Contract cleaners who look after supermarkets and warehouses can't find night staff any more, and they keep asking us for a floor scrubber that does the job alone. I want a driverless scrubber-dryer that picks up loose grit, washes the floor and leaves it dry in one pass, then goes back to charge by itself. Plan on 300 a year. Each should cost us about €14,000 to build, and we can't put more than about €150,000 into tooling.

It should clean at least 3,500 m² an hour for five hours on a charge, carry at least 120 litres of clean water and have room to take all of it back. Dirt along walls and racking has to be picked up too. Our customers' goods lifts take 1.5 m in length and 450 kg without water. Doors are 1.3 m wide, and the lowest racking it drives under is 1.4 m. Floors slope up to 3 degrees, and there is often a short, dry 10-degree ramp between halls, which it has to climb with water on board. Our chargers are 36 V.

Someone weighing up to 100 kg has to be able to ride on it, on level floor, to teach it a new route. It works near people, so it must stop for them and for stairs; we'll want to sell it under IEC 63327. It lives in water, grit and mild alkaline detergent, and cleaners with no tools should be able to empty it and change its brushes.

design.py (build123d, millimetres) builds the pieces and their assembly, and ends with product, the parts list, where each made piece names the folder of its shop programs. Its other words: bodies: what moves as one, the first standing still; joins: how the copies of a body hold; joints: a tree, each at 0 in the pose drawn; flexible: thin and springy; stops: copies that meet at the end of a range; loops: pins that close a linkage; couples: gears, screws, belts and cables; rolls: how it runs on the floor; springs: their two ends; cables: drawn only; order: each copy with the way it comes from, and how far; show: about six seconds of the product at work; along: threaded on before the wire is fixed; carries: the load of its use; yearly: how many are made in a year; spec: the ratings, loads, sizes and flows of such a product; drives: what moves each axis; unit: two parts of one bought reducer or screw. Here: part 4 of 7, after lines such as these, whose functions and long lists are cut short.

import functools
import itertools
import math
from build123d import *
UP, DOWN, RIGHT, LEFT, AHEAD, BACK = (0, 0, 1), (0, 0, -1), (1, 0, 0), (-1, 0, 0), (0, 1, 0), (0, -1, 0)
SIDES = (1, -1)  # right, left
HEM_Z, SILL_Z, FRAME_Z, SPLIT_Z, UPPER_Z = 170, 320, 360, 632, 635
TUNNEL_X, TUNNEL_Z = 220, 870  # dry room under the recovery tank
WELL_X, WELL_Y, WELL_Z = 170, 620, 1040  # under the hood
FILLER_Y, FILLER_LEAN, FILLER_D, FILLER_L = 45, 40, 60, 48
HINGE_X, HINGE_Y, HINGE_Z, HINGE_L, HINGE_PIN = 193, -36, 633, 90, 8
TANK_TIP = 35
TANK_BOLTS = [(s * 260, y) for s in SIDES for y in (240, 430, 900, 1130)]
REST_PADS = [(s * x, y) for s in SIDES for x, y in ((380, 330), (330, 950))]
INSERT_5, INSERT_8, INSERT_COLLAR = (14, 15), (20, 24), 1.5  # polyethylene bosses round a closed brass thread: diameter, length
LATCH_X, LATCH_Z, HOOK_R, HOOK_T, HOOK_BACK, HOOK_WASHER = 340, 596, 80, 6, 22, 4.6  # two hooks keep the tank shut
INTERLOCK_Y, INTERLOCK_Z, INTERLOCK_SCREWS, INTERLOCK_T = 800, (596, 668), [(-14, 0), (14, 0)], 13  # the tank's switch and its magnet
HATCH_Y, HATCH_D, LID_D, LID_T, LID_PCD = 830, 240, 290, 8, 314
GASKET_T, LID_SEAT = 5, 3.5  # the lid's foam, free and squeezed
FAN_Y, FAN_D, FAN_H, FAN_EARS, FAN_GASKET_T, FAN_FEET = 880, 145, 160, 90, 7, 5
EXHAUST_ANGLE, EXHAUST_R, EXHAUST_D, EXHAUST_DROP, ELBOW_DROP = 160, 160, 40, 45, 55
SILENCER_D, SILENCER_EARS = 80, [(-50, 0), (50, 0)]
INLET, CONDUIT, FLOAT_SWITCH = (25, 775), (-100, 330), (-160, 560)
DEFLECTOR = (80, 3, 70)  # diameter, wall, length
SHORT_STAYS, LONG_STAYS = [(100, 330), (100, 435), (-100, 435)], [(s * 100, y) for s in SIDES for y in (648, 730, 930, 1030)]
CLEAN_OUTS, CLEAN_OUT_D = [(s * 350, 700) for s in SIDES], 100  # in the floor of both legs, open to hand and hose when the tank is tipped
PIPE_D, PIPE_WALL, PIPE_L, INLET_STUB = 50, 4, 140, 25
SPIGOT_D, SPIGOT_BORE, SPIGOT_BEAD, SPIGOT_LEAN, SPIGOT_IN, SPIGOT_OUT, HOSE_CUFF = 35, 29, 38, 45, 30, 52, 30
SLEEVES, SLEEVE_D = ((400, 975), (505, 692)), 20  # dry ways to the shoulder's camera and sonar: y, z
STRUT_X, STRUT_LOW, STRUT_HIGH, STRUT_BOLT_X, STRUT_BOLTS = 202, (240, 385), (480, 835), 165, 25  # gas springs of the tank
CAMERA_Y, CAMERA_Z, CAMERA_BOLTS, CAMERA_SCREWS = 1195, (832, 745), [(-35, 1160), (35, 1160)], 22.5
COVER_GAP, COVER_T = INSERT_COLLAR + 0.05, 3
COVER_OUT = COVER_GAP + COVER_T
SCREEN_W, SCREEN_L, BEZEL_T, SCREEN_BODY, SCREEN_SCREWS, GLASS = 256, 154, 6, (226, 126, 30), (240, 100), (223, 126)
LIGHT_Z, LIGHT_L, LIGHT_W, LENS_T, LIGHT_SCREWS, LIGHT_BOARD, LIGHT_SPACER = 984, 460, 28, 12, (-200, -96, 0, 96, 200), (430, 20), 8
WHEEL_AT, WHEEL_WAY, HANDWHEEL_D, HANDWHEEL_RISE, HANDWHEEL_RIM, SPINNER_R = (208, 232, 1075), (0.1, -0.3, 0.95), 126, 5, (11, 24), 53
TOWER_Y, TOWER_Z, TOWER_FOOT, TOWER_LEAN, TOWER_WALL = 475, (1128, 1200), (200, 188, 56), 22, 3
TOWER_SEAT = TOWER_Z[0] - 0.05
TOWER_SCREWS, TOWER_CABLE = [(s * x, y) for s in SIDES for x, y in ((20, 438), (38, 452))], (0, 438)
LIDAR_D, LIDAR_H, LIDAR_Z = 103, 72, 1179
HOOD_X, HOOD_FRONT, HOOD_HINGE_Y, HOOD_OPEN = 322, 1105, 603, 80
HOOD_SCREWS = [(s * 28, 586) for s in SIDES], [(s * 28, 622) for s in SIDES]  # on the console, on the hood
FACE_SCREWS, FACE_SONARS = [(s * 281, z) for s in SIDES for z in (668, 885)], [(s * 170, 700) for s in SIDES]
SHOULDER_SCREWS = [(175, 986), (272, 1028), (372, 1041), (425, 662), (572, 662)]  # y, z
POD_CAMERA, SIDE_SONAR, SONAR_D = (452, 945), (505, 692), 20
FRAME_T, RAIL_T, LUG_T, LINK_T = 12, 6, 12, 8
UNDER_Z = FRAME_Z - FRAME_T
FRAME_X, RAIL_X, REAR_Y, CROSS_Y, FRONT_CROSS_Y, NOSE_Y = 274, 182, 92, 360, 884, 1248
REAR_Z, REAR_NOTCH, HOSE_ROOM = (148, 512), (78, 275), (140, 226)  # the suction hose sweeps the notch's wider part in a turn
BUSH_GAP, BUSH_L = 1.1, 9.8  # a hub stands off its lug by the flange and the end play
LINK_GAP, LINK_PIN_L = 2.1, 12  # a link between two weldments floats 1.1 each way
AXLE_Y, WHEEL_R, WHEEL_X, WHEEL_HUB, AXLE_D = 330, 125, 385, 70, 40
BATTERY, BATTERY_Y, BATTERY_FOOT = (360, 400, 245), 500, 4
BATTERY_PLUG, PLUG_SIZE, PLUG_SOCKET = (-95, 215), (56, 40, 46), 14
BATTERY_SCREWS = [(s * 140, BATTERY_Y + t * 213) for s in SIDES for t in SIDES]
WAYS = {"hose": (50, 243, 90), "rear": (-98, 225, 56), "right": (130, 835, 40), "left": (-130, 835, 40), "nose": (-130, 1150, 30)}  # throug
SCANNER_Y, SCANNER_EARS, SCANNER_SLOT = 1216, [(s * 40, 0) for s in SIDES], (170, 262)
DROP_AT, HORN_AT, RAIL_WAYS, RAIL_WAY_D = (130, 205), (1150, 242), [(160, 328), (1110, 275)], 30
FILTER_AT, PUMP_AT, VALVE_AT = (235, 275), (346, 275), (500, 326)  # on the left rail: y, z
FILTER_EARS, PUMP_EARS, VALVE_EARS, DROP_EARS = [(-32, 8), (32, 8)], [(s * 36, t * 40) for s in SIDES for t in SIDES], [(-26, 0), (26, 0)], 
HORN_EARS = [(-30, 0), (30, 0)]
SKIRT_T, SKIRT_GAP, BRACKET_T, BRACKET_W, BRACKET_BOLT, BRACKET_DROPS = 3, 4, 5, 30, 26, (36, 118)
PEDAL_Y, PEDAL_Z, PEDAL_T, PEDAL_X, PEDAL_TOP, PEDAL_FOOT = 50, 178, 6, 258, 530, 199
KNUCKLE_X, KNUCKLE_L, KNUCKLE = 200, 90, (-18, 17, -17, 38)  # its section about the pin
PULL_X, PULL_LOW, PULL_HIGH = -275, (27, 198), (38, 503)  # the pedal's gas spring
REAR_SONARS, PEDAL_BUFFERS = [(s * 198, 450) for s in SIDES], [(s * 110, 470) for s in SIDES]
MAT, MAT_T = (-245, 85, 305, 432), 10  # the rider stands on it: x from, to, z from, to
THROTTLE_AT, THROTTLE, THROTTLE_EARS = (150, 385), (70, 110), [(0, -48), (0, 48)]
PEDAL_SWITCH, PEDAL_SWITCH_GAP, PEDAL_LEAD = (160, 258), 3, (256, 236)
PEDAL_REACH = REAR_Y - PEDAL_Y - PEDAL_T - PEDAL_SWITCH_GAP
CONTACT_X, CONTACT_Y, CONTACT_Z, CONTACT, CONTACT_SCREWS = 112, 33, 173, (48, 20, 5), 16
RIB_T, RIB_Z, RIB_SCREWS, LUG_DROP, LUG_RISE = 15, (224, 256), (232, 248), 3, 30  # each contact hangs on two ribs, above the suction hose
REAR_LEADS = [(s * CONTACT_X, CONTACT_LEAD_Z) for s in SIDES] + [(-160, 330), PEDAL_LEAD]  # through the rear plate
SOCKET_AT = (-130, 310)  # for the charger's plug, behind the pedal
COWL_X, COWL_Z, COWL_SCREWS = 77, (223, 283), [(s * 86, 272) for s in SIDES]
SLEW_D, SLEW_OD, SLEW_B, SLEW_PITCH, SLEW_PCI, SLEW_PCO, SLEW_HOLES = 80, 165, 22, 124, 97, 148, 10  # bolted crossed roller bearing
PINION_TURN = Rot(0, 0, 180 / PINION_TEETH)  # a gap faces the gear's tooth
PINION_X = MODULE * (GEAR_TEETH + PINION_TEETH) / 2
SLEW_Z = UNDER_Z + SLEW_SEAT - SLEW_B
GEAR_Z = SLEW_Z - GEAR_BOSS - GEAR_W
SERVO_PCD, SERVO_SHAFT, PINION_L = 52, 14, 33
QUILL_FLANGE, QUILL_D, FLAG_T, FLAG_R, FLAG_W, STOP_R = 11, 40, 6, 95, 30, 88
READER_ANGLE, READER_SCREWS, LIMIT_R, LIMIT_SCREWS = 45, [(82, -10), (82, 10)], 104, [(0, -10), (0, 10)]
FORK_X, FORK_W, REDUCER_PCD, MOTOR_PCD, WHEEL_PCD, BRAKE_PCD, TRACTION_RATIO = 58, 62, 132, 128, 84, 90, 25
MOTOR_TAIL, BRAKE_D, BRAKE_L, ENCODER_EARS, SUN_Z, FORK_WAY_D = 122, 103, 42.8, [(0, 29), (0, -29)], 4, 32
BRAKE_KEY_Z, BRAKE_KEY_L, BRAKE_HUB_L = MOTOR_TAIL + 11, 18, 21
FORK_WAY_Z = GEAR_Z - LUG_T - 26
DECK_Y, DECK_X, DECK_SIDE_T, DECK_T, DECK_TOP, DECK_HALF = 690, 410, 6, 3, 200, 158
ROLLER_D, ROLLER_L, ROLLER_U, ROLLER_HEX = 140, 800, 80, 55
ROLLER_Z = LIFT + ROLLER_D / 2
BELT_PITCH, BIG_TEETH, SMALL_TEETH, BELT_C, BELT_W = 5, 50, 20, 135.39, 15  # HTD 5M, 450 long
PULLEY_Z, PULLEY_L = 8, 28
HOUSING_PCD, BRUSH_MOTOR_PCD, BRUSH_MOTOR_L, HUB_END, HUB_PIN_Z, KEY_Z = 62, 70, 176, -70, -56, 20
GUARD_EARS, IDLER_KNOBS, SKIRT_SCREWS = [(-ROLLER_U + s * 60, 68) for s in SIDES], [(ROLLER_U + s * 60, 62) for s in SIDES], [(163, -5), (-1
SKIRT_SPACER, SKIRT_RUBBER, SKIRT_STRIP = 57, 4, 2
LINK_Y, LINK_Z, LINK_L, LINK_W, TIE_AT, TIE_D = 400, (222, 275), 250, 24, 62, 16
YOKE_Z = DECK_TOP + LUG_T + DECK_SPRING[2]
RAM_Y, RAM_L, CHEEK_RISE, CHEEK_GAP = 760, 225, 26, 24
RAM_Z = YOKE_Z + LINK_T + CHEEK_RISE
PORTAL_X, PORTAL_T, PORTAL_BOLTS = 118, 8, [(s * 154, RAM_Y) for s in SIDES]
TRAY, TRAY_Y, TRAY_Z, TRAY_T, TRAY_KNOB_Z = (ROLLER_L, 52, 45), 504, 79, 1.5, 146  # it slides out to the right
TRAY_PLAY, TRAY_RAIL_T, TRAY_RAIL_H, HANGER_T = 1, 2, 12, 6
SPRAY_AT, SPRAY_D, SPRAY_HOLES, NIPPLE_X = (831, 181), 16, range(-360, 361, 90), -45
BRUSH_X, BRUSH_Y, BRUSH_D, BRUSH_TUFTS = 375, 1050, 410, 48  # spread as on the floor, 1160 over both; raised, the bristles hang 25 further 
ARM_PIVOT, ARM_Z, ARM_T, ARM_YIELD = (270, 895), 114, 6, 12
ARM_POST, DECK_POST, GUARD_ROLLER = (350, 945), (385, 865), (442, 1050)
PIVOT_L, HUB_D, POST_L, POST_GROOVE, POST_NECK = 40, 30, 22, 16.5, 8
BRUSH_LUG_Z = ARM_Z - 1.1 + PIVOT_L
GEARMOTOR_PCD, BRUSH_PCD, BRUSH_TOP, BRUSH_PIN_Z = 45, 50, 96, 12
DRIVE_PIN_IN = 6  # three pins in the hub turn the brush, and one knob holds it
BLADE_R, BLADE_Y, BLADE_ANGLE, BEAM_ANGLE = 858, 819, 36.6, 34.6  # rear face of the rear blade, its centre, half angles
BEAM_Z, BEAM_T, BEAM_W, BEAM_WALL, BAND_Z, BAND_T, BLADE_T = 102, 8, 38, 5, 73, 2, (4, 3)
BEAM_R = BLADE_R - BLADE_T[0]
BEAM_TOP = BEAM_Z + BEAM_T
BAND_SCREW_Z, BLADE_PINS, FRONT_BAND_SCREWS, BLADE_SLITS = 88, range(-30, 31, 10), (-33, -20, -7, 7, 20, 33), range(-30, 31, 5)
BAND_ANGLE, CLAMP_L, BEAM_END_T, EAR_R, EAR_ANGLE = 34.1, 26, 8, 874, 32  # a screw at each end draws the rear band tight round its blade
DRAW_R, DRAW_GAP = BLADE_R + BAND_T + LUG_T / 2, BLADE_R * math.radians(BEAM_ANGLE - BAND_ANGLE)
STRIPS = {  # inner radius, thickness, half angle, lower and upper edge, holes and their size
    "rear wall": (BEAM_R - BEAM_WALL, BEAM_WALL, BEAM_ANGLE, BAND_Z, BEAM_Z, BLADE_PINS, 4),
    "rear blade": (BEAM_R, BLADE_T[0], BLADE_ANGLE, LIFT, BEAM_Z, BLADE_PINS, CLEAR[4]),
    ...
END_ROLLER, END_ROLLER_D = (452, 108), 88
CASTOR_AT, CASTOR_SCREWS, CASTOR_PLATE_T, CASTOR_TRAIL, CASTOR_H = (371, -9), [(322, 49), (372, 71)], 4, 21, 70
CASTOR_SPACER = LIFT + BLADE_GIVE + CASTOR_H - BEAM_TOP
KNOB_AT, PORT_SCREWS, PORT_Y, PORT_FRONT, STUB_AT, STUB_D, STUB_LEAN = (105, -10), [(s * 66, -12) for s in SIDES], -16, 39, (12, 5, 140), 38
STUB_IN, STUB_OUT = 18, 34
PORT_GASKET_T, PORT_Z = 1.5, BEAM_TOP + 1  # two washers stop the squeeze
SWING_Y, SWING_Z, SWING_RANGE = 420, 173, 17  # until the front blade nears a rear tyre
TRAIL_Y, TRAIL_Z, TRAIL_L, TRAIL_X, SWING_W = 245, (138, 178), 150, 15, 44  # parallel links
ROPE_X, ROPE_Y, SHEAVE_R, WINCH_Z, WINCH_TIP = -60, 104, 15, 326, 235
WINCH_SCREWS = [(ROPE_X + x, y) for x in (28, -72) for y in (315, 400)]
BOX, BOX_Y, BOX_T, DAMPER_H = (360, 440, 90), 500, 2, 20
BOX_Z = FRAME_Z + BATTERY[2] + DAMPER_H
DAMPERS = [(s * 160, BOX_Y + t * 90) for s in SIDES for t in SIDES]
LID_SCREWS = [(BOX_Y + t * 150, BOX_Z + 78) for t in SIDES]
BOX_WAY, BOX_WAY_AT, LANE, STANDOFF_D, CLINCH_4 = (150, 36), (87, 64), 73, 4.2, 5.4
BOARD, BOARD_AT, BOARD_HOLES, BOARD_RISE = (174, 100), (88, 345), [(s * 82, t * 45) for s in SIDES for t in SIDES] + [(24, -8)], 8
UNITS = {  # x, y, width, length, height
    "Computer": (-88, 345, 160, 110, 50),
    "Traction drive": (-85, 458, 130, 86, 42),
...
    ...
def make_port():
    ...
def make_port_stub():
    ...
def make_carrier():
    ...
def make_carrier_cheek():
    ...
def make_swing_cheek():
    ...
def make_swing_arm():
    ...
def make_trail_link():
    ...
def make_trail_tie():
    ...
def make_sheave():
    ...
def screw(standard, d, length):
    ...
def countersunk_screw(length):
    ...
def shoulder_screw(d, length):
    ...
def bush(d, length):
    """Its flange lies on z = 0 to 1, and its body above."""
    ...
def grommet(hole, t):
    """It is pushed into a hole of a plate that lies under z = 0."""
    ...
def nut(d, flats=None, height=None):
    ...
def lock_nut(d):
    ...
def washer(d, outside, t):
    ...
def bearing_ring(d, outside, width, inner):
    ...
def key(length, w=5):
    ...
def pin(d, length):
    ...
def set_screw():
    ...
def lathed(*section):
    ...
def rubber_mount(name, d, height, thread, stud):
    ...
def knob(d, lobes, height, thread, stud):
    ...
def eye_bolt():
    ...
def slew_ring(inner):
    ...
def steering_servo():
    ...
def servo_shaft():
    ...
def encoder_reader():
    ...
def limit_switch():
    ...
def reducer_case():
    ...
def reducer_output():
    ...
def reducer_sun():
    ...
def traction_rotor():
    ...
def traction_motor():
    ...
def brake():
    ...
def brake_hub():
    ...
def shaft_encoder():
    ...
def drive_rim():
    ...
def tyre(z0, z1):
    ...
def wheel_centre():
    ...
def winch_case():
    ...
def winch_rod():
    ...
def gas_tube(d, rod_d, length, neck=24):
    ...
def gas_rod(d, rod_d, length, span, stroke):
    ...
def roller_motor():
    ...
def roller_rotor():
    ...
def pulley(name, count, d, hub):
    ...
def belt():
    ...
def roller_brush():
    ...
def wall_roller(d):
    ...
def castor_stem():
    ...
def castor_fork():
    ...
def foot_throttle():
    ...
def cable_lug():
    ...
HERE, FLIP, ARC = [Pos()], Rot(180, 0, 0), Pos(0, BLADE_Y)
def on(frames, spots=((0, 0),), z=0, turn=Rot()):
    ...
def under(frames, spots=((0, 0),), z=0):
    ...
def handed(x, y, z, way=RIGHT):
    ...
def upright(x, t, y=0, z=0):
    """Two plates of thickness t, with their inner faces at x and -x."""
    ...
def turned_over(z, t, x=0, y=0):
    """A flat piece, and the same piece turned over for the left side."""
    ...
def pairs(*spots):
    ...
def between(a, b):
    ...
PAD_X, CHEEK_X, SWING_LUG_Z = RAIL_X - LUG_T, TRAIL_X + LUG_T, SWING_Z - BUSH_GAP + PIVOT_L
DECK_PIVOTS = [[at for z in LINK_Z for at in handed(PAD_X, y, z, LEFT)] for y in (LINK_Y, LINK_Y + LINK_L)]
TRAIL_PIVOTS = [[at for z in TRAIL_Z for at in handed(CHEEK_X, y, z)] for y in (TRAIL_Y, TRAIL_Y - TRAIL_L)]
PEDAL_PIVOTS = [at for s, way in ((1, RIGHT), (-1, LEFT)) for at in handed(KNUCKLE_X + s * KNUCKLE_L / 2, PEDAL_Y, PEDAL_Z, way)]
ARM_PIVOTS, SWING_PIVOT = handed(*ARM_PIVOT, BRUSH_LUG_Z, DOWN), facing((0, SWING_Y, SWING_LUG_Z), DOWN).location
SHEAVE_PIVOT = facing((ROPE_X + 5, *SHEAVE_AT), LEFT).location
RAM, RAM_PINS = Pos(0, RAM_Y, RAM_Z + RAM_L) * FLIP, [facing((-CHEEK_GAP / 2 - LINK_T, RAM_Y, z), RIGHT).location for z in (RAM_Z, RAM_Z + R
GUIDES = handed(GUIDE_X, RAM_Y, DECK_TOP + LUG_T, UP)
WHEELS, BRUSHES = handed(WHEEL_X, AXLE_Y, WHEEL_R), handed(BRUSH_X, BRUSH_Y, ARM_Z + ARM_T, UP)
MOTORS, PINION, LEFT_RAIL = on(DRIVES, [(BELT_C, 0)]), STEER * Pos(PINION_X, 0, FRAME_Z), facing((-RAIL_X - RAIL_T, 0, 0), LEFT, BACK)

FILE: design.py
TANK_PIVOTS = handed(HINGE_X - HINGE_L / 2, HINGE_Y, HINGE_Z)
CASTORS = handed(*CASTOR_AT, BEAM_TOP + CASTOR_SPACER, UP)
CONTACTS = [facing((s * CONTACT_X, CONTACT_Y + CONTACT[2], CONTACT_Z), BACK) for s in SIDES]
CABLE_LUGS, TREAD = on(CONTACTS, [(0, -LUG_DROP)]), facing((THROTTLE_AT[0], PEDAL_Y + PEDAL_T, THROTTLE_AT[1]), AHEAD)
BAND_ENDS = [ARC * Rot(0, 0, s * BEAM_ANGLE) * facing((0, -DRAW_R, BAND_SCREW_Z), BACK).location for s in SIDES]  # x runs along the band
RAIL_INSIDES = [facing((RAIL_X, *DROP_AT), LEFT, BACK), facing((-RAIL_X, *DROP_AT), RIGHT)]
SILENCER, PLUG_AT = Pos(*SILENCER_AT, FRAME_Z), facing((BATTERY_PLUG[0], BATTERY_Y + BATTERY[1] / 2 + PLUG_SOCKET, FRAME_Z + BATTERY_PLUG[1]), AHEAD)
STRUTS = [between((s * STRUT_X, *STRUT_HIGH), (s * STRUT_X, *STRUT_LOW)) for s in SIDES]
PULL = between((PULL_X, *PULL_LOW), (PULL_X, *PULL_HIGH))
SPRING_Z = ARM_Z + ARM_T + POST_GROOVE
SPRINGS = [between((s * DECK_POST[0], DECK_POST[1], SPRING_Z), (s * ARM_POST[0], ARM_POST[1], SPRING_Z)) * Pos(0, 0, -POST_NECK / 2) for s in SIDES]
FAN, HOOD_HINGE, LIDAR = Pos(0, FAN_Y, TUNNEL_Z - FAN_FEET), Pos(0, HOOD_HINGE_Y, CROWN_Z + 6.5), Pos(0, TOWER_Y, LIDAR_Z)
CAMERAS = [facing((0, CAMERA_Y, z), AHEAD) for z in CAMERA_Z]
BOX_ENTRIES = [facing((s * BOX_WAY_AT[0], BOX_Y + t * BOX[1] / 2, BOX_Z + BOX_WAY_AT[1]), (0, t, 0), (-t, 0, 0)) for t in SIDES for s in SIDES]
SOCKET = facing((SOCKET_AT[0], REAR_Y, SOCKET_AT[1]), BACK)
BOARD_Z = -LENS_T - LIGHT_SPACER - 1.6
LIGHT_SPOTS = [(x, 0) for x in LIGHT_SCREWS]


def swung(a, b, axis, angle):
    """How far b lies from a once it has turned about an axis along x."""
    y, z = b[0] - axis[0], b[1] - axis[1]
    return math.dist(a, (axis[0] + y * cos(angle) - z * sin(angle), axis[1] + y * sin(angle) + z * cos(angle)))


STRUT_SPAN, PULL_SPAN = math.dist(STRUT_LOW, STRUT_HIGH), math.dist(PULL_LOW, PULL_HIGH)
STRUT_STROKE = swung(STRUT_LOW, STRUT_HIGH, (HINGE_Y, HINGE_Z), TANK_TIP) - STRUT_SPAN
PULL_STROKE = swung(PULL_HIGH, PULL_LOW, (PEDAL_Y, PEDAL_Z), 90) - PULL_SPAN
SPRING_L = math.dist(DECK_POST, ARM_POST) + POST_NECK  # inside the hooks, which bear on the far sides of both necks


def make_arm_spring():
    return tube(14, 2, SPRING_L)  # 39 N as fitted; its coils and hooks are left out


def on_rail(spot, ears=((0, 0),), z=0):
    return on(LEFT_RAIL, [(-y, v) for y, v in moved(ears, spot)], z)


def placed(name, piece):
    return [at * piece for at in PLACES[name]]


PLACES = {
    # Frame
    "Frame plate": HERE,
    "Rail": upright(RAIL_X, RAIL_T),
    "Rear plate": HERE,
    "Cross plate": HERE,
    "Front cross plate": HERE,
    "Bumper bar": HERE,
    "Axle": on(side(0), [(AXLE_Y, WHEEL_R)]),
    "Link pad": upright(PAD_X, LUG_T),
    "Swing lug": [Pos(0, SWING_Y, SWING_LUG_Z)],
    "Sheave hanger": [Pos(ROPE_X + 5, 0, 0)],
    "Strut lug": upright(STRUT_X + 5, LUG_T, *STRUT_LOW),
    "Pull lug": [Pos(PULL_X + 5, 0, 0)],
    "Pedal cheek": [at for x in (KNUCKLE_X + KNUCKLE_L / 2 + LINK_GAP, KNUCKLE_X - KNUCKLE_L / 2 - LINK_GAP - LINK_T) for at in upright(x, LINK_T, PEDAL_Y, PEDAL_Z)],
    "Pedal ledge": handed(KNUCKLE_X, 0, REAR_Z[0], UP),
    "Rear grommet": on(level(FRAME_Z), [WAYS["rear"][:2]]),
    "Deck grommet": on(level(FRAME_Z), [WAYS["right"][:2], WAYS["left"][:2]]),
    "Nose grommet": on(level(FRAME_Z), [WAYS["nose"][:2]]),
    "Hose grommet": on(level(FRAME_Z), [WAYS["hose"][:2]]),
    "Rail grommet": on_rail((0, 0), RAIL_WAYS[:1]) + on(side(RAIL_X + RAIL_T), RAIL_WAYS),
    "Lead grommet": under(across(REAR_Y + RAIL_T), REAR_LEADS),
    # Rear wheels
    "Rear wheel": WHEELS,
    "Rear tyre": WHEELS,
    "Wheel bearing outer ring": [at * Pos(0, 0, z) for at in WHEELS for z in (0, WHEEL_HUB - 15)],

    "Wheel bearing inner ring": [at * Pos(0, 0, z) for at in WHEELS for z in (0, WHEEL_HUB - 15)],
    "Axle cap": on(WHEELS, z=WHEEL_HUB),
    "Axle screw": on(WHEELS, z=WHEEL_HUB + 4),
    # Steering
    "Slew outer ring": on(STEER, z=SLEW_Z),
    "Slew inner ring": on(STEER, z=SLEW_Z),
    "Slew screw": under(level(SLEW_Z + 5.4), SLEW_SCREWS),
    "Steering gear": on(STEER, z=GEAR_Z),
    "Fork top": on(STEER, z=GEAR_Z - LUG_T),
    "Fork leg": [TRACTION],
    "Fork grommet": on(TRACTION, [(0, FORK_WAY_Z - WHEEL_R)], FORK_X + LUG_T),
    "Fork screw": under(STEER, circle(SLEW_PCI, SLEW_HOLES, 18), GEAR_Z - LUG_T),
    "Quill": on(STEER, z=SLEW_Z + SLEW_B),
    "Steering flag": on(STEER, z=SLEW_Z + SLEW_B + QUILL_FLANGE),
    "Quill screw": on(STEER, circle(SLEW_PCI, SLEW_HOLES // 2, 18), SLEW_Z + SLEW_B + QUILL_FLANGE + FLAG_T),
    "Encoder ring": on(STEER, z=FRAME_Z + 20),
    "Encoder reader": [READER],
    "Reader screw": on(READER, READER_SCREWS, 4),
    "Limit switch": LIMITS,
    "Limit screw": on(LIMITS, LIMIT_SCREWS, 12),
    "Stop screw": on(level(FRAME_Z), STOP_SCREWS),
    "Steering servo": [PINION],
    "Servo shaft": [PINION * PINION_TURN],
    "Servo screw": under(level(UNDER_Z), SERVO_SCREWS),
    "Pinion": [STEER * Pos(PINION_X, 0, GEAR_Z) * PINION_TURN],
    "Pinion key": [STEER * Pos(PINION_X, 0, GEAR_Z + PINION_L / 2) * PINION_TURN * Pos(SERVO_SHAFT / 2, 0, 0)],
    "Pinion washer": under(STEER, [(PINION_X, 0)], GEAR_Z),
    "Pinion screw": under(STEER, [(PINION_X, 0)], GEAR_Z - 1.5),
    # Traction
    "Reducer case": [TRACTION],
    "Reducer output": [TRACTION],
    "Reducer sun": on(TRACTION, z=SUN_Z - 14),
    "Reducer screw": on(TRACTION, circle(REDUCER_PCD, 4), FORK_X + LUG_T),
    "Traction motor": [TRACTION],
    "Traction rotor": [TRACTION],
    "Traction key": on(TRACTION, [(7, 0)], SUN_Z),
    "Motor screw": on(TRACTION, circle(MOTOR_PCD, 4, 45), FORK_X + LUG_T + 8),
    "Brake": [TRACTION],
    "Brake hub": [TRACTION],
    "Brake key": on(TRACTION, [(7, 0)], BRAKE_KEY_Z),
    "Brake screw": on(TRACTION, circle(BRAKE_PCD, 3), MOTOR_TAIL + BRAKE_L),
    "Wheel encoder": [TRACTION],
    "Encoder screw": on(TRACTION, ENCODER_EARS, MOTOR_TAIL + BRAKE_L + 2),
    "Drive rim": [TRACTION],
    "Drive tyre": [TRACTION],
    "Wheel screw": under(TRACTION, circle(WHEEL_PCD, 6), -46),
    # Pedal
    "Pedal": HERE,
    "Knuckle": handed(KNUCKLE_X, PEDAL_Y, PEDAL_Z, UP),
    "Pedal crank": [Pos(PULL_X + 5, 0, 0)],
    "Throttle pad": on(TREAD),
    "Throttle": on(TREAD, z=PEDAL_T),
    "Throttle screw": on(TREAD, THROTTLE_EARS, PEDAL_T + 3),
    "Pedal mat": on(across(PEDAL_Y + PEDAL_T + MAT_T)),
    "Pedal switch": on(across(REAR_Y), [PEDAL_SWITCH]),
    "Pedal switch nut": on(across(REAR_Y), [PEDAL_SWITCH]) + under(across(REAR_Y + RAIL_T), [PEDAL_SWITCH]),
    "Pedal bush": on(PEDAL_PIVOTS, z=LINK_GAP - 1),
    "Pedal pin": PEDAL_PIVOTS,
    "Pedal spring tube": [PULL],
    "Pedal spring rod": [PULL],
    "Crank pin": on(facing((PULL_X + 5, *PULL_LOW), LEFT)),
    "Pull pin": on(facing((PULL_X + 5, *PULL_HIGH), LEFT)),
    "Pedal buffer": on(across(REAR_Y), PEDAL_BUFFERS),
    "Rear sonar": on(across(REAR_Y), REAR_SONARS),
    "Contact block": [Pos(x, 0, 0) for x in RIB_XS],
    "Contact block screw": under(across(REAR_Y + RAIL_T), CONTACT_HOLES),
    "Contact pad": on(CONTACTS),
    "Contact screw": on(CONTACTS, pairs((CONTACT_SCREWS, 0)), CONTACT[2]),
    "Cable lug": CABLE_LUGS,
    "Lug screw": under(CABLE_LUGS, z=-1.5),
    "Charging socket": on(SOCKET),
    "Socket nut": under(SOCKET, z=-RAIL_T),
    "Cowl": HERE,
    "Cowl screw": on(across(REAR_Y), COWL_SCREWS, 3),
    # Squeegee linkage
    "Swing arm": [Pos(0, SWING_Y, SWING_Z)],
    "Swing hub": [Pos(0, SWING_Y, SWING_Z)],
    "Swing cheek": upright(TRAIL_X, LUG_T),
    "Swing bush": on(SWING_PIVOT, z=0.1) + under(SWING_PIVOT, z=PIVOT_L - 0.1),
    "Swing pin": [SWING_PIVOT],
    "Swing nut": under(SWING_PIVOT, z=-LUG_T),
    "Trail link": [at for z in TRAIL_Z for at in upright(CHEEK_X + LINK_GAP, LINK_T, TRAIL_Y - TRAIL_L, z)],
    "Trail tie": on(side(-CHEEK_X - LINK_GAP), [(TRAIL_Y - TRAIL_L / 2, z) for z in TRAIL_Z]),
    "Trail bush": on([at for two in zip(*TRAIL_PIVOTS) for at in two], z=LINK_GAP - 1),
    "Trail pin": TRAIL_PIVOTS[0],
    "Carrier pin": TRAIL_PIVOTS[1],
    "Carrier": HERE,
    "Carrier cheek": upright(TRAIL_X, LUG_T),
    "Rope eye": [Pos(ROPE_X, ROPE_Y, BEAM_TOP + RAIL_T)],
    "Sheave": on(SHEAVE_PIVOT, z=0.1),
    "Sheave pin": [SHEAVE_PIVOT],
    "Rope keeper": on(facing((ROPE_X + 5, *KEEPER_AT), LEFT)),
    "Squeegee actuator": [Pos(ROPE_X, 0, WINCH_Z)],
    "Squeegee actuator rod": [Pos(ROPE_X, 0, WINCH_Z)],
    "Actuator screw": under(level(UNDER_Z - 4), WINCH_SCREWS),
    # Squeegee
    "Beam": [ARC],
    "Rear wall": [ARC],
    "Front wall": [ARC],
    "Beam end": [ARC * Rot(0, 0, BEAM_ANGLE), ARC * Rot(0, 0, -BEAM_ANGLE) * Pos(-BEAM_END_T, 0, 0)],
    "Rear blade": [ARC],
    "Blade pin": on([on_blade(BEAM_R - BEAM_WALL, a) for a in BLADE_PINS]),
    "Front blade": [ARC],
    "Rear band": [ARC],
    "Front band": [ARC],
    "Band clamp": [at * Pos(-s * (DRAW_GAP + CLAMP_L / 2), 0, 0) for s, at in zip(SIDES, BAND_ENDS)],
    "Clamp screw": [at * Pos(s * BEAM_END_T, 0, 0) * Rot(0, s * 90, 0) for s, at in zip(SIDES, BAND_ENDS)],
    "Band screw": under([on_blade(STRIPS["front band"][0], a) for a in FRONT_BAND_SCREWS]),
    "Port gasket": HERE,
    "Port washer": on(level(BEAM_TOP), PORT_SCREWS),
    "Port": HERE,
    "Port stub": on(STUB, z=-STUB_IN),
    "Port screw": on(level(PORT_Z + 3), PORT_SCREWS),
    "Squeegee knob": on(level(BEAM_TOP + RAIL_T), pairs(KNOB_AT), turn=Rot(0, 0, 30)),
    "End roller": on(level(BEAM_TOP), pairs(END_ROLLER)),
    "End roller pin": on(level(BEAM_TOP), pairs(END_ROLLER)),
    "Castor plate": turned_over(BEAM_TOP + CASTOR_SPACER, CASTOR_PLATE_T),
    "Castor spacer": on(level(BEAM_TOP), pairs(*CASTOR_SCREWS)),
    "Castor screw": on(level(BEAM_TOP + CASTOR_SPACER + CASTOR_PLATE_T), pairs(*CASTOR_SCREWS)),
    "Castor stem": CASTORS,
    "Castor fork": CASTORS,
    "Castor wheel": [at * side(0).location * Pos(-CASTOR_TRAIL, 25 - CASTOR_H) for at in CASTORS],
    "Castor nut": on(CASTORS, z=CASTOR_PLATE_T),
    # Deck
    "Deck hood": HERE,
    "Deck side": DECK_SIDES,
    "Spray bar": [Pos(0, *SPRAY_AT)],
    "Spray nipple": [Pos(NIPPLE_X, SPRAY_AT[0], SPRAY_AT[1] + 3)],
    "Deck lug": upright(PAD_X, LUG_T),
    "Brush lug": turned_over(BRUSH_LUG_Z, LUG_T),
    "Tray hanger": upright(TRAY[0] / 2 - TRAY_T - HANGER_T, HANGER_T),
    "Tray rail": [Pos(0, TRAY_Y, TRAY_Z)],
    "Tray": [Pos(0, TRAY_Y, TRAY_Z)],
    "Tray knob": handed(TRAY[0] / 2, TRAY_Y, TRAY_KNOB_Z)[:1],
    "Bearing housing": DRIVES,
    "Housing screw": on(DRIVES, circle(HOUSING_PCD, 4, 45), 6),
    "Drive bearing outer ring": [at * Pos(0, 0, z) for at in DRIVES for z in (-3, -40)],
    "Drive bearing inner ring": [at * Pos(0, 0, z) for at in DRIVES for z in (-3, -40)],
    "Roller shaft": DRIVES,
    "Drive hub": DRIVES,
    "Hub pin": [at * across(25).location * Pos(0, HUB_PIN_Z) for at in DRIVES],
    "Roller key": on(DRIVES, [(7.5, 0)], KEY_Z),
    "Roller pulley": on(DRIVES, z=PULLEY_Z),
    "Roller set screw": [at * side(15.5).location * Pos(0, PULLEY_Z + 4) for at in DRIVES],
    "Roller motor": MOTORS,
    "Roller rotor": MOTORS,
    "Roller motor screw": on(MOTORS, circle(BRUSH_MOTOR_PCD, 4, 45)),
    "Motor key": on(MOTORS, [(5, 0)], KEY_Z),
    "Motor pulley": on(MOTORS, z=PULLEY_Z),
    "Motor set screw": [at * side(12.2).location * Pos(0, PULLEY_Z + 4) for at in MOTORS],
    "Belt": on(DRIVES, z=PULLEY_Z + 10.5),
    "Belt guard": on(DECK_SIDES, [(-ROLLER_U, 0)]),
    "Guard screw": on(DECK_SIDES, GUARD_EARS, 3),
    "Roller brush": on(side(0), [(DECK_Y - s * ROLLER_U, ROLLER_Z) for s in SIDES], turn=Rot(0, 0, 90)),
    "Idler plate": IDLERS[::-1],
    "Idler stub": IDLERS[::-1],
    "Idler hub": on(IDLERS[::-1], turn=Rot(0, 0, 90)),
    "Idler bearing outer ring": [at * Pos(0, 0, HUB_END + z) for at in IDLERS[::-1] for z in (31, 0)],
    "Idler bearing inner ring": [at * Pos(0, 0, HUB_END + z) for at in IDLERS[::-1] for z in (31, 0)],
    "Idler washer": under(IDLERS[::-1], z=HUB_END),
    "Idler screw": under(IDLERS[::-1], z=HUB_END - 1.6),
    "Idler knob": on(DECK_SIDES, IDLER_KNOBS, 4),
    "Skirt spacer": on(DECK_SIDES, SKIRT_SCREWS),
    "Side skirt": on(DECK_SIDES, z=SKIRT_SPACER),
    "Skirt strip": on(DECK_SIDES, z=SKIRT_SPACER + SKIRT_RUBBER),
    "Skirt screw": on(DECK_SIDES, SKIRT_SCREWS, SKIRT_SPACER + SKIRT_RUBBER + SKIRT_STRIP),
    # Deck lift
    "Deck link": [at for z in LINK_Z for at in upright(PAD_X - LINK_GAP - LINK_T, LINK_T, LINK_Y, z)],
    "Deck tie": on(side(LINK_GAP + LINK_T - PAD_X), [(LINK_Y + TIE_AT, z) for z in LINK_Z]),
    "Deck bush": on([at for two in zip(*DECK_PIVOTS) for at in two], z=LINK_GAP - 1),
    "Link pin": DECK_PIVOTS[0],
    "Deck pin": DECK_PIVOTS[1],
    "Spring seat": [Pos(0, RAM_Y, DECK_TOP)],
    "Spring sleeve": GUIDES,
    "Deck spring": GUIDES,
    "Guide pin": GUIDES,
    "Yoke": [Pos(0, RAM_Y, YOKE_Z)],
    "Yoke cheek": upright(CHEEK_GAP / 2, LINK_T, RAM_Y, RAM_Z),
    "Yoke pin": RAM_PINS[:1],
    "Yoke washer": under(RAM_PINS[:1]),
    "Yoke nut": under(RAM_PINS[:1], z=-1.6),
    "Portal": HERE,
    "Portal cheek": [RAM * at for at in upright(CHEEK_GAP / 2, LINK_T)],
    "Portal screw": on(level(FRAME_Z + PORTAL_T), PORTAL_BOLTS),
    "Portal pin": RAM_PINS[1:],
    "Portal washer": under(RAM_PINS[1:]),
    "Portal nut": under(RAM_PINS[1:], z=-1.6),
    "Deck actuator": [RAM],
    "Deck actuator rod": [RAM],
    # Side brushes
    "Brush arm": turned_over(ARM_Z, ARM_T, *ARM_PIVOT),
    "Arm hub": handed(*ARM_PIVOT, ARM_Z, UP),
    "Arm bush": [bush_at for at in ARM_PIVOTS for bush_at in on(at, z=0.1) + under(at, z=PIVOT_L - 0.1)],
    "Arm pin": ARM_PIVOTS,
    "Arm nut": under(ARM_PIVOTS, z=-LUG_T),
    "Arm post": handed(*ARM_POST, ARM_Z + ARM_T, UP),
    "Deck post": handed(*DECK_POST, BRUSH_LUG_Z, DOWN),
    "Arm spring": SPRINGS,
    "Brush gearmotor": BRUSHES,
    "Gearmotor shaft": BRUSHES,
    "Gearmotor screw": under(BRUSHES, circle(GEARMOTOR_PCD, 4, 45), -ARM_T),
    "Brush hub": handed(BRUSH_X, BRUSH_Y, BRUSH_TOP, UP),
    "Brush pin": [at * side(-12).location for at in handed(BRUSH_X, BRUSH_Y, BRUSH_TOP + BRUSH_PIN_Z, UP)],
    "Side brush": handed(BRUSH_X, BRUSH_Y, BRUSH_TOP, UP),
    "Brush drive pin": on(handed(BRUSH_X, BRUSH_Y, BRUSH_TOP - DRIVE_PIN_IN, UP), circle(BRUSH_PCD, 3, 90)),
    "Brush knob": under(handed(BRUSH_X, BRUSH_Y, BRUSH_TOP - 8, UP)),
    "Guard roller": handed(*GUARD_ROLLER, ARM_Z + ARM_T, UP),
    "Guard roller pin": handed(*GUARD_ROLLER, ARM_Z + ARM_T, UP),
    "Guard roller nut": handed(*GUARD_ROLLER, ARM_Z, DOWN),
    # Clean tank and water
    "Clean tank": HERE,
    "Lower insert": on(LOWER_INSERTS),
    "Switch insert": on(INTERLOCK, INTERLOCK_SCREWS),
    "Tank switch": on(INTERLOCK, z=INSERT_COLLAR),
    "Switch screw": on(INTERLOCK, INTERLOCK_SCREWS, INSERT_COLLAR + INTERLOCK_T),
    "Tank hook": on(LATCHES),
    "Hook washer": on(LATCHES, z=HOOK_T - 0.3),
    "Hook pin": on(LATCHES),
    "Tank screw": under(level(UNDER_Z), TANK_BOLTS),
    "Filler neck": on(FILLER),
    "Filler cap": on(FILLER, z=FILLER_L),
    "Rest pad": on(level(SPLIT_Z), REST_PADS),
    "Clean level switch": on(GAUGES[:1]),
    "Drain plug": on(PLUG),
    "Water tap": on(TAP),
    "Water filter": on_rail(FILTER_AT),
    "Pump": on_rail(PUMP_AT),
    "Water valve": on_rail(VALVE_AT),
    "Drop sensor": on(RAIL_INSIDES),
    "Horn": on(side(RAIL_X + RAIL_T), [HORN_AT]),
    "Rail screw": on_rail((0, 0), WATER_FITTINGS, 3) + on(side(RAIL_X + RAIL_T), moved(HORN_EARS, HORN_AT), 3),
    "Drop screw": on(RAIL_INSIDES, DROP_EARS, 3),
    "Scanner": [Pos(0, SCANNER_Y, UNDER_Z)],
    "Scanner screw": under(Pos(0, SCANNER_Y), SCANNER_EARS, UNDER_Z - 4),
    "Edge sensor": on(EDGE_SENSORS),
    "Edge sensor screw": on(EDGE_SENSORS, DROP_EARS, 3),
    "Lower leaf right": HERE,
    "Lower leaf left": HERE,
    "Lower leaf washer": on(across(HINGE_Y + 9), [(p.origin.X, p.origin.Z) for p in HINGE_SEATS[1]], -1.6),
    "Lower leaf screw": on(across(HINGE_Y + 9), [(p.origin.X, p.origin.Z) for p in HINGE_SEATS[1]]),
    "Hinge pin": TANK_PIVOTS,
    "Hinge washer": under(TANK_PIVOTS),
    "Hinge nut": under(TANK_PIVOTS, z=-1.6),
    # Skirts
    "Skirt bracket": [p.offset(-SKIRT_T).location for p in BRACKETS],
    "Bracket screw": under([Pos(p) for p in BRACKET_BOLTS[:6]], z=-BRACKET_T),
    "Nose screw": under([Pos(p) for p in BRACKET_BOLTS[6:]], z=-BRACKET_T),
    "Side door": turned_over(0, HEM_Z + SILL_Z - SKIRT_GAP),
    "Apron": HERE,
    "Door screw": on(BRACKETS, [(0, -drop) for drop in BRACKET_DROPS]),
    "Bumper": HERE,
    "Toe edge": HERE,
    # Battery and electronics
    "Battery": [Pos(0, BATTERY_Y, FRAME_Z)],
    "Battery screw": on(level(FRAME_Z + BATTERY_FOOT), BATTERY_SCREWS),
    "Battery plug": on(PLUG_AT),
    "Silencer": [SILENCER],
    "Silencer screw": on(SILENCER, SILENCER_EARS, 4),
    "Damper": on(level(BOX_Z - DAMPER_H), DAMPERS),
    "Box": [Pos(0, BOX_Y, BOX_Z)],
    "Box screw": on(level(BOX_Z + BOX_T), DAMPERS),
    "Box nut": [at for spot in LID_SCREWS for at in handed(BOX[0] / 2 - BOX_T, *spot, LEFT)],
    "Cable entry": on(BOX_ENTRIES),
    "Box lid": [Pos(0, BOX_Y, BOX_Z)],
    "Lid screw": [at for spot in LID_SCREWS for at in handed(BOX[0] / 2 + BOX_T, *spot)],
    "Standoff": on(level(BOX_Z), moved(BOARD_HOLES, BOARD_AT)),
    "Controller board": [Pos(*BOARD_AT, BOX_Z + BOARD_RISE)],
    "Board screw": on(level(BOX_Z + BOARD_RISE + 1.6), moved(BOARD_HOLES, BOARD_AT)),
    "Computer": [Pos(*UNITS["Computer"][:2], BOX_Z + BOX_T)],
    "Traction drive": [Pos(*UNITS["Traction drive"][:2], BOX_Z + BOX_T)],
    "Cleaning drive": [Pos(*UNITS["Cleaning drive"][:2], BOX_Z + BOX_T)],
    "Steering drive": [Pos(*UNITS["Steering drive"][:2], BOX_Z + BOX_T)],
    "Converter 24 V": [Pos(*UNITS["Converter 24 V"][:2], BOX_Z + BOX_T)],
    "Converter 12 V": [Pos(*UNITS["Converter 12 V"][:2], BOX_Z + BOX_T)],
    "Fuse block": [Pos(*UNITS["Fuse block"][:2], BOX_Z + BOX_T)],
    "Charge diode": [Pos(*UNITS["Charge diode"][:2], BOX_Z + BOX_T)],
    "Key relay": [Pos(*UNITS["Key relay"][:2], BOX_Z + BOX_T)],
    "Drive fuses": [Pos(*UNITS["Drive fuses"][:2], BOX_Z + BOX_T)],
    "Contactor": [Pos(*UNITS["Contactor"][:2], BOX_Z + BOX_T)],
    "Safety relay": [Pos(*UNITS["Safety relay"][:2], BOX_Z + BOX_T)],
    "Router": [Pos(*UNITS["Router"][:2], BOX_Z + BOX_T)],
    "Inertial unit": [Pos(*UNITS["Inertial unit"][:2], BOX_Z + BOX_T)],
    "Unit screw": under(level(BOX_Z), [spot for name, unit in UNITS.items() for spot in moved(unit_screws(name), unit)]),
    # Recovery tank
    "Recovery tank": HERE,
    "Upper insert": on(UPPER_INSERTS),
    "Small insert": on(SMALL_INSERTS),
    "Lid insert": on(LID_INSERTS),
    "Standpipe": [Pos(0, FAN_Y, TUNNEL_Z), Pos(*INLET, TUNNEL_Z - INLET_STUB)],
    "Conduit": [Pos(*CONDUIT, TUNNEL_Z - 5)],
    "Camera sleeve": handed(SLEEVE_X[0], *SLEEVES[0]),
    "Sonar sleeve": handed(SLEEVE_X[1], *SLEEVES[1]),
    "Short stay": on(level(TUNNEL_Z), SHORT_STAYS),
    "Long stay": on(level(TUNNEL_Z), LONG_STAYS),
    "Clean-out bung": under(level(UPPER_Z), CLEAN_OUTS),
    "Drain spigot": on(SPIGOT),
    "Drain hose": HERE,
    "Hose clamp": on(SPIGOT, z=SPIGOT_OUT - HOSE_CUFF + 7, turn=Rot(0, 0, 180)),
    "Hose clip": on(CLIP),
    "Clip screw": on(CLIP, z=INSERT_COLLAR + 2),
    "Float valve": [Pos(0, FAN_Y, TUNNEL_Z + PIPE_L)],
    "Basket": [Pos(*INLET, TUNNEL_Z - INLET_STUB + PIPE_L)],
    "Inlet elbow": [Pos(*INLET, TUNNEL_Z - INLET_STUB)],
    "Full level switch": on(GAUGES[1:]),
    "Fan gasket": [FAN],
    "Fan": [FAN],
    "Fan rotor": [FAN],
    "Fan screw": under(level(TUNNEL_Z - FAN_FEET - 6), FAN_SCREWS),
    "Exhaust elbow": [FAN * Rot(0, 0, EXHAUST_ANGLE) * Pos(0, 0, -EXHAUST_DROP)],
    "Lid gasket": [Pos(0, HATCH_Y, WELL_Z + LID_SEAT - GASKET_T)],
    "Tank lid": [Pos(0, HATCH_Y, WELL_Z + LID_SEAT)],
    "Deflector": [Pos(*INLET, WELL_Z + LID_SEAT - DEFLECTOR[2])],
    "Lid knob": on(LID_INSERTS, z=LID_SEAT + LID_T),
    "Upper leaf right": HERE,
    "Upper leaf left": HERE,
    "Upper leaf washer": on(across(HINGE_Y + 9), [(p.origin.X, p.origin.Z) for p in HINGE_SEATS[0]], -1.6),
    "Upper leaf screw": on(across(HINGE_Y + 9), [(p.origin.X, p.origin.Z) for p in HINGE_SEATS[0]]),
    "Keeper": on(KEEPERS),
    "Switch magnet": on(MAGNET, z=INSERT_COLLAR, turn=Rot(0, 0, 180)),
    "Magnet screw": on(MAGNET, INTERLOCK_SCREWS, INSERT_COLLAR + INTERLOCK_T),
    "Strut bracket": [Pos(s * STRUT_X, STRUT_HIGH[0], TUNNEL_Z) * Rot(0, 0, 90 - 90 * s) for s in SIDES],
    "Strut bracket screw": under(level(TUNNEL_Z - 6), pairs(*[(STRUT_BOLT_X, STRUT_HIGH[0] + t * STRUT_BOLTS) for t in SIDES])),
    "Strut tube": STRUTS,
    "Strut rod": STRUTS,
    "Upper strut pin": handed(STRUT_X + 5, *STRUT_HIGH, LEFT),
    "Strut nut": handed(STRUT_X + 11, *STRUT_HIGH),
    "Lower strut pin": handed(STRUT_X + 5, *STRUT_LOW, LEFT),
    "Camera bracket": HERE,
    "Camera bracket screw": under(level(TUNNEL_Z - 3), CAMERA_BOLTS),
    "Camera": on(CAMERAS),
    "Camera screw": under(CAMERAS, pairs((CAMERA_SCREWS, 0)), -3),
    "Grab handle": on(HANDLE, z=INSERT_COLLAR),
    "Handle screw": on(HANDLE_SEATS, z=6),
    # Covers and controls
    "Console": on(SCREEN),
    "Front face": on(FACE),
    "Shoulder right": on(SHOULDERS_AT[0]),
    "Shoulder left": on(SHOULDERS_AT[1]),
    "Cover screw": on([*CONSOLE_SEATS, *[on_side(*spot, hand) for hand in SIDES for spot in SHOULDER_SCREWS]], z=COVER_OUT),
    "Face washer": on([on_end(*spot, 1) for spot in FACE_SCREWS], z=COVER_OUT),
    "Face screw": on([on_end(*spot, 1) for spot in FACE_SCREWS], z=COVER_OUT + 1),
    "Front sonar": on([on_end(*spot, 1) for spot in FACE_SONARS], z=COVER_OUT),
    "Side sonar": on([on_shoulder(*SIDE_SONAR, hand) for hand in SIDES]),
    "Side camera": on([on_shoulder(*POD_CAMERA, hand) for hand in SIDES]),

    "Hood": on(HOOD),
    "Hood hinge": [HOOD_HINGE],
    "Hood hinge leaf": [HOOD_HINGE],
    "Hinge screw": on(level(CROWN_Z + 4), HOOD_SCREWS[0]),
    "Hood screw": on(level(CROWN_Z + 4), HOOD_SCREWS[1]),
    "Hood nut": under(level(CROWN_Z - COVER_T), HOOD_SCREWS[1]),
    "Tower": HERE,
    "Tower screw": on(level(TOWER_Z[0] + TOWER_WALL), TOWER_SCREWS),
    "Tower nut": under(level(TOWER_SEAT - COVER_T), TOWER_SCREWS),
    "Lidar": [LIDAR],
    "Lidar window": [LIDAR],
    "Lidar cap": [LIDAR],
    "Lidar washer": under(LIDAR, z=-TOWER_WALL),
    "Lidar screw": under(LIDAR, z=-TOWER_WALL - 1.6),
    "Screen": on(SCREEN),
    "Screen glass": on(SCREEN),
    "Screen screw": under(SCREEN, corners(*SCREEN_SCREWS), -COVER_T),
    "Light lens": on(LIGHT),
    "Light spacer": on(LIGHT, LIGHT_SPOTS, BOARD_Z + 1.6),
    "Light board": on(LIGHT, z=BOARD_Z),
    "Light screw": under(LIGHT, LIGHT_SPOTS, BOARD_Z),
    "Stop button": on(CONTROLS["stop"]),
    "Stop button head": on(CONTROLS["stop"]),
    "Key switch": on(CONTROLS["key"], turn=Rot(0, 0, 50)),
    "Key": on(CONTROLS["key"], turn=Rot(0, 0, 50)),
    "Start button": on(CONTROLS["start"]),
    "Direction switch": on(CONTROLS["reverse"]),
    "Large panel nut": under([CONTROLS["stop"], CONTROLS["key"]], z=-COVER_T - 0.35),
    "Small panel nut": under([CONTROLS["start"], CONTROLS["reverse"]], z=-COVER_T - 0.2) + on(HANDWHEEL),
    "Handwheel encoder": on(HANDWHEEL),
    "Handwheel shaft": on(HANDWHEEL),
    "Handwheel": on(HANDWHEEL, z=HANDWHEEL_RISE),
    "Handwheel washer": on(HANDWHEEL, z=HANDWHEEL_RISE + 18),
    "Handwheel screw": on(HANDWHEEL, z=HANDWHEEL_RISE + 19.5),
    "Spinner": on(HANDWHEEL, [(0, SPINNER_R)], HANDWHEEL_RISE + HANDWHEEL_RIM[1]),
    "Spinner screw": under(HANDWHEEL, [(0, SPINNER_R)], HANDWHEEL_RISE + HANDWHEEL_RIM[1] - 3),
}

if __name__ == "__main__":
    assembly = Compound(children=[
        *placed("Frame plate", make_frame_plate()),  # Frame plate
        *placed("Rail", make_rail()),  # Rail
        *placed("Rear plate", make_rear_plate()),  # Rear plate
        *placed("Cross plate", make_cross_plate()),  # Cross plate
        *placed("Front cross plate", make_front_cross_plate()),  # Front cross plate
        *placed("Bumper bar", make_bumper_bar()),  # Bumper bar
        *placed("Axle", make_axle()),  # Axle
        *placed("Link pad", make_link_pad()),  # Link pad
        *placed("Swing lug", make_swing_lug()),  # Swing lug
        *placed("Sheave hanger", make_sheave_hanger()),  # Sheave hanger
        *placed("Strut lug", make_strut_lug()),  # Strut lug
        *placed("Pull lug", make_pull_lug()),  # Pull lug
        *placed("Pedal cheek", make_pedal_cheek()),  # Pedal cheek
        *placed("Pedal ledge", make_pedal_ledge()),  # Pedal ledge
        *placed("Rear grommet", grommet(WAYS["rear"][2] + 3, FRAME_T)),  # Rear grommet
        *placed("Deck grommet", grommet(WAYS["right"][2] + 3, FRAME_T)),  # Deck grommet
        *placed("Nose grommet", grommet(WAYS["nose"][2] + 3, FRAME_T)),  # Nose grommet
        *placed("Hose grommet", grommet(WAYS["hose"][2] + 3, FRAME_T)),  # Hose grommet
        *placed("Rail grommet", grommet(RAIL_WAY_D, RAIL_T)),  # Rail grommet
        *placed("Lead grommet", grommet(12, RAIL_T)),  # Lead grommet
        *placed("Rear wheel", wheel_centre()),  # Rear wheel
        *placed("Rear tyre", tyre(5, WHEEL_HUB - 5)),  # Rear tyre
        *placed("Wheel bearing outer ring", bearing_ring(25, 52, 15, False)),  # Wheel bearing outer ring
        *placed("Wheel bearing inner ring", bearing_ring(25, 52, 15, True)),  # Wheel bearing inner ring
        *placed("Axle cap", make_axle_cap()),  # Axle cap
        *placed("Axle screw", screw("ISO7380", 10, 20)),  # Axle screw
        *placed("Slew outer ring", slew_ring(False)),  # Slew outer ring
        *placed("Slew inner ring", slew_ring(True)),  # Slew inner ring
        *placed("Slew screw", screw("ISO4762", 5, 25)),  # Slew screw
        *placed("Steering gear", make_steering_gear()),  # Steering gear
        *placed("Fork top", make_fork_top()),  # Fork top
        *placed("Fork leg", make_fork_leg()),  # Fork leg
        *placed("Fork grommet", grommet(FORK_WAY_D, LUG_T)),  # Fork grommet
        *placed("Fork screw", screw("ISO4762", 5, 50)),  # Fork screw
        *placed("Quill", make_quill()),  # Quill
        *placed("Steering flag", make_steering_flag()),  # Steering flag
        *placed("Quill screw", screw("ISO4762", 5, 25)),  # Quill screw
        *placed("Encoder ring", tube(81, 20.5, 10)),  # Encoder ring
        *placed("Encoder reader", encoder_reader()),  # Encoder reader
        *placed("Reader screw", screw("ISO4762", 4, 12)),  # Reader screw
        *placed("Limit switch", limit_switch()),  # Limit switch
        *placed("Limit screw", screw("ISO4762", 4, 20)),  # Limit screw
        *placed("Stop screw", screw("ISO4762", 8, 12)),  # Stop screw
        *placed("Steering servo", steering_servo()),  # Steering servo
        *placed("Servo shaft", servo_shaft()),  # Servo shaft
        *placed("Servo screw", screw("ISO4762", 5, 20)),  # Servo screw
        *placed("Pinion", make_pinion()),  # Pinion
        *placed("Pinion key", key(25)),  # Pinion key
        *placed("Pinion washer", washer(5.3, 20, 1.5)),  # Pinion washer
        *placed("Pinion screw", screw("ISO4762", 5, 12)),  # Pinion screw
        *placed("Reducer case", reducer_case()),  # Reducer case
        *placed("Reducer output", reducer_output()),  # Reducer output
        *placed("Reducer sun", reducer_sun()),  # Reducer sun
        *placed("Reducer screw", screw("ISO4762", 8, 25)),  # Reducer screw
        *placed("Traction motor", traction_motor()),  # Traction motor
        *placed("Traction rotor", traction_rotor()),  # Traction rotor
        *placed("Traction key", key(20)),  # Traction key
        *placed("Motor screw", screw("ISO4762", 6, 16)),  # Motor screw
        *placed("Brake", brake()),  # Brake
        *placed("Brake hub", brake_hub()),  # Brake hub
        *placed("Brake key", key(BRAKE_KEY_L)),  # Brake key
        *placed("Brake screw", screw("ISO4762", 5, 50)),  # Brake screw
        *placed("Wheel encoder", shaft_encoder()),  # Wheel encoder
        *placed("Encoder screw", screw("ISO4762", 3, 8)),  # Encoder screw
        *placed("Drive rim", drive_rim()),  # Drive rim
        *placed("Drive tyre", tyre(-36, 38)),  # Drive tyre
        *placed("Wheel screw", screw("ISO4762", 8, 20)),  # Wheel screw
        *placed("Pedal", make_pedal()),  # Pedal
        *placed("Knuckle", make_knuckle()),  # Knuckle
        *placed("Pedal crank", make_pedal_crank()),  # Pedal crank
        *placed("Throttle pad", make_throttle_pad()),  # Throttle pad
        *placed("Throttle", foot_throttle()),  # Throttle
        *placed("Throttle screw", screw("ISO7380", 4, 8)),  # Throttle screw
        *placed("Pedal mat", cut_plate(level(0), oblong(*MAT, 8), MAT_T)),  # Pedal mat
        *placed("Pedal switch", lathed((0, -28), (9, -28, -1), (9, PEDAL_REACH, -1), (0, PEDAL_REACH))),  # Pedal switch
        *placed("Pedal switch nut", nut(18, 24, 4)),  # Pedal switch nut
        *placed("Pedal bush", bush(10, BUSH_L)),  # Pedal bush
        *placed("Pedal pin", shoulder_screw(10, LINK_PIN_L)),  # Pedal pin
        *placed("Pedal spring tube", gas_tube(19, 8, PULL_SPAN - 90, 52)),  # Pedal spring tube
        *placed("Pedal spring rod", gas_rod(19, 8, PULL_SPAN - 90, PULL_SPAN, PULL_STROKE + 5)),  # Pedal spring rod
        *placed("Crank pin", shoulder_screw(8, 10)),  # Crank pin
        *placed("Pull pin", shoulder_screw(8, 10)),  # Pull pin
        *placed("Pedal buffer", rubber_mount(None, 20, REAR_Y - PEDAL_Y - PEDAL_T, 6, 6)),  # Pedal buffer
        *placed("Rear sonar", lathed((0, -6), (4, -6), (4, 0), (12, 0), (12, 30), (9, 30), (9, 41, 1), (0, 41))),  # Rear sonar
        *placed("Contact block", make_contact_block()),  # Contact block
        *placed("Contact block screw", screw("ISO4762", 4, 16)),  # Contact block screw
        *placed("Contact pad", make_contact_pad()),  # Contact pad
        *placed("Contact screw", countersunk_screw(16)),  # Contact screw
        *placed("Cable lug", cable_lug()),  # Cable lug
        *placed("Lug screw", screw("ISO7380", 5, 6)),  # Lug screw
        *placed("Charging socket", lathed((0, -33), (14, -33), (14, -14), (16, -14), (16, 0), (20, 0), (20, 18, 2), (15, 18), (15, 3), (0, 3))),  # Charging socket
        *placed("Socket nut", nut(32, 36, 4)),  # Socket nut
        *placed("Cowl", make_cowl()),  # Cowl
        *placed("Cowl screw", screw("ISO7380", 5, 8)),  # Cowl screw
        *placed("Swing arm", make_swing_arm()),  # Swing arm
        *placed("Swing hub", make_pivot_hub()),  # Swing hub
        *placed("Swing cheek", make_swing_cheek()),  # Swing cheek
        *placed("Swing bush", bush(16, 17)),  # Swing bush
        *placed("Swing pin", shoulder_screw(16, PIVOT_L)),  # Swing pin
        *placed("Swing nut", nut(12, 18, 6)),  # Swing nut
        *placed("Trail link", make_trail_link()),  # Trail link
        *placed("Trail tie", make_trail_tie()),  # Trail tie
        *placed("Trail bush", bush(10, BUSH_L)),  # Trail bush
        *placed("Trail pin", shoulder_screw(10, LINK_PIN_L)),  # Trail pin
        *placed("Carrier pin", shoulder_screw(10, LINK_PIN_L)),  # Carrier pin
        *placed("Carrier", make_carrier()),  # Carrier
        *placed("Carrier cheek", make_carrier_cheek()),  # Carrier cheek
        *placed("Rope eye", eye_bolt()),  # Rope eye
        *placed("Sheave", make_sheave()),  # Sheave
        *placed("Sheave pin", shoulder_screw(10, 10)),  # Sheave pin
        *placed("Rope keeper", shoulder_screw(8, 10)),  # Rope keeper
        *placed("Squeegee actuator", winch_case()),  # Squeegee actuator
        *placed("Squeegee actuator rod", winch_rod()),  # Squeegee actuator rod
        *placed("Actuator screw", screw("ISO4762", 6, 12)),  # Actuator screw
        *placed("Beam", make_beam()),  # Beam
        *placed("Rear wall", make_rear_wall()),  # Rear wall
        *placed("Front wall", make_front_wall()),  # Front wall
        *placed("Beam end", make_beam_end()),  # Beam end
        *placed("Rear blade", make_rear_blade()),  # Rear blade
        *placed("Blade pin", pin(4, 8)),  # Blade pin
        *placed("Front blade", make_front_blade()),  # Front blade
        *placed("Rear band", make_rear_band()),  # Rear band
        *placed("Front band", make_front_band()),  # Front band
        *placed("Band clamp", make_band_clamp()),  # Band clamp
        *placed("Clamp screw", screw("ISO4762", 6, 30)),  # Clamp screw
        *placed("Band screw", screw("ISO7380", 5, 12)),  # Band screw
        *placed("Port gasket", make_port_gasket()),  # Port gasket
        *placed("Port washer", washer(5.3, 10, PORT_Z - BEAM_TOP)),  # Port washer
        *placed("Port", make_port()),  # Port
        *placed("Port stub", make_port_stub()),  # Port stub
        *placed("Port screw", screw("ISO7380", 5, 12)),  # Port screw
        *placed("Squeegee knob", knob(50, 4, 24, 8, 14)),  # Squeegee knob
        *placed("End roller", wall_roller(END_ROLLER_D)),  # End roller
        *placed("End roller pin", shoulder_screw(10, 20)),  # End roller pin
        *placed("Castor plate", make_castor_plate()),  # Castor plate
        *placed("Castor spacer", washer(6.4, 13, CASTOR_SPACER)),  # Castor spacer
        *placed("Castor screw", screw("ISO7380", 6, 25)),  # Castor screw
        *placed("Castor stem", castor_stem()),  # Castor stem
        *placed("Castor fork", castor_fork()),  # Castor fork
        *placed("Castor wheel", lathed((3.05, -10.9), (7, -10.9), (7, -9), (25, -9, 5), (25, 9, 5), (7, 9), (7, 10.9), (3.05, 10.9))),  # Castor wheel
        *placed("Castor nut", lock_nut(8)),  # Castor nut
        *placed("Deck hood", make_deck_hood()),  # Deck hood
        *placed("Deck side", make_deck_side()),  # Deck side
        *placed("Spray bar", make_spray_bar()),  # Spray bar
        *placed("Spray nipple", make_spray_nipple()),  # Spray nipple
        *placed("Deck lug", make_deck_lug()),  # Deck lug
        *placed("Brush lug", make_brush_lug()),  # Brush lug
        *placed("Tray hanger", make_tray_hanger()),  # Tray hanger
        *placed("Tray rail", make_tray_rail()),  # Tray rail
        *placed("Tray", make_tray()),  # Tray
        *placed("Tray knob", knob(32, 6, 20, 6, 12)),  # Tray knob
        *placed("Bearing housing", make_bearing_housing()),  # Bearing housing
        *placed("Housing screw", screw("ISO7380", 6, 12)),  # Housing screw
        *placed("Drive bearing outer ring", bearing_ring(15, 32, 9, False)),  # Drive bearing outer ring
        *placed("Drive bearing inner ring", bearing_ring(15, 32, 9, True)),  # Drive bearing inner ring
        *placed("Roller shaft", make_roller_shaft()),  # Roller shaft
        *placed("Drive hub", make_drive_hub()),  # Drive hub
        *placed("Hub pin", pin(5, 50)),  # Hub pin
        *placed("Roller key", key(20)),  # Roller key
        *placed("Roller pulley", pulley("Roller pulley", BIG_TEETH, 15, 40)),  # Roller pulley
        *placed("Roller set screw", set_screw()),  # Roller set screw
        *placed("Roller motor", roller_motor()),  # Roller motor
        *placed("Roller rotor", roller_rotor()),  # Roller rotor
        *placed("Roller motor screw", screw("ISO7380", 6, 16)),  # Roller motor screw
        *placed("Motor key", key(20, 3)),  # Motor key
        *placed("Motor pulley", pulley("Motor pulley", SMALL_TEETH, 10, 23)),  # Motor pulley
        *placed("Motor set screw", set_screw()),  # Motor set screw
        *placed("Belt", belt()),  # Belt
        *placed("Belt guard", make_belt_guard()),  # Belt guard
        *placed("Guard screw", screw("ISO7380", 5, 8)),  # Guard screw
        *placed("Roller brush", roller_brush()),  # Roller brush
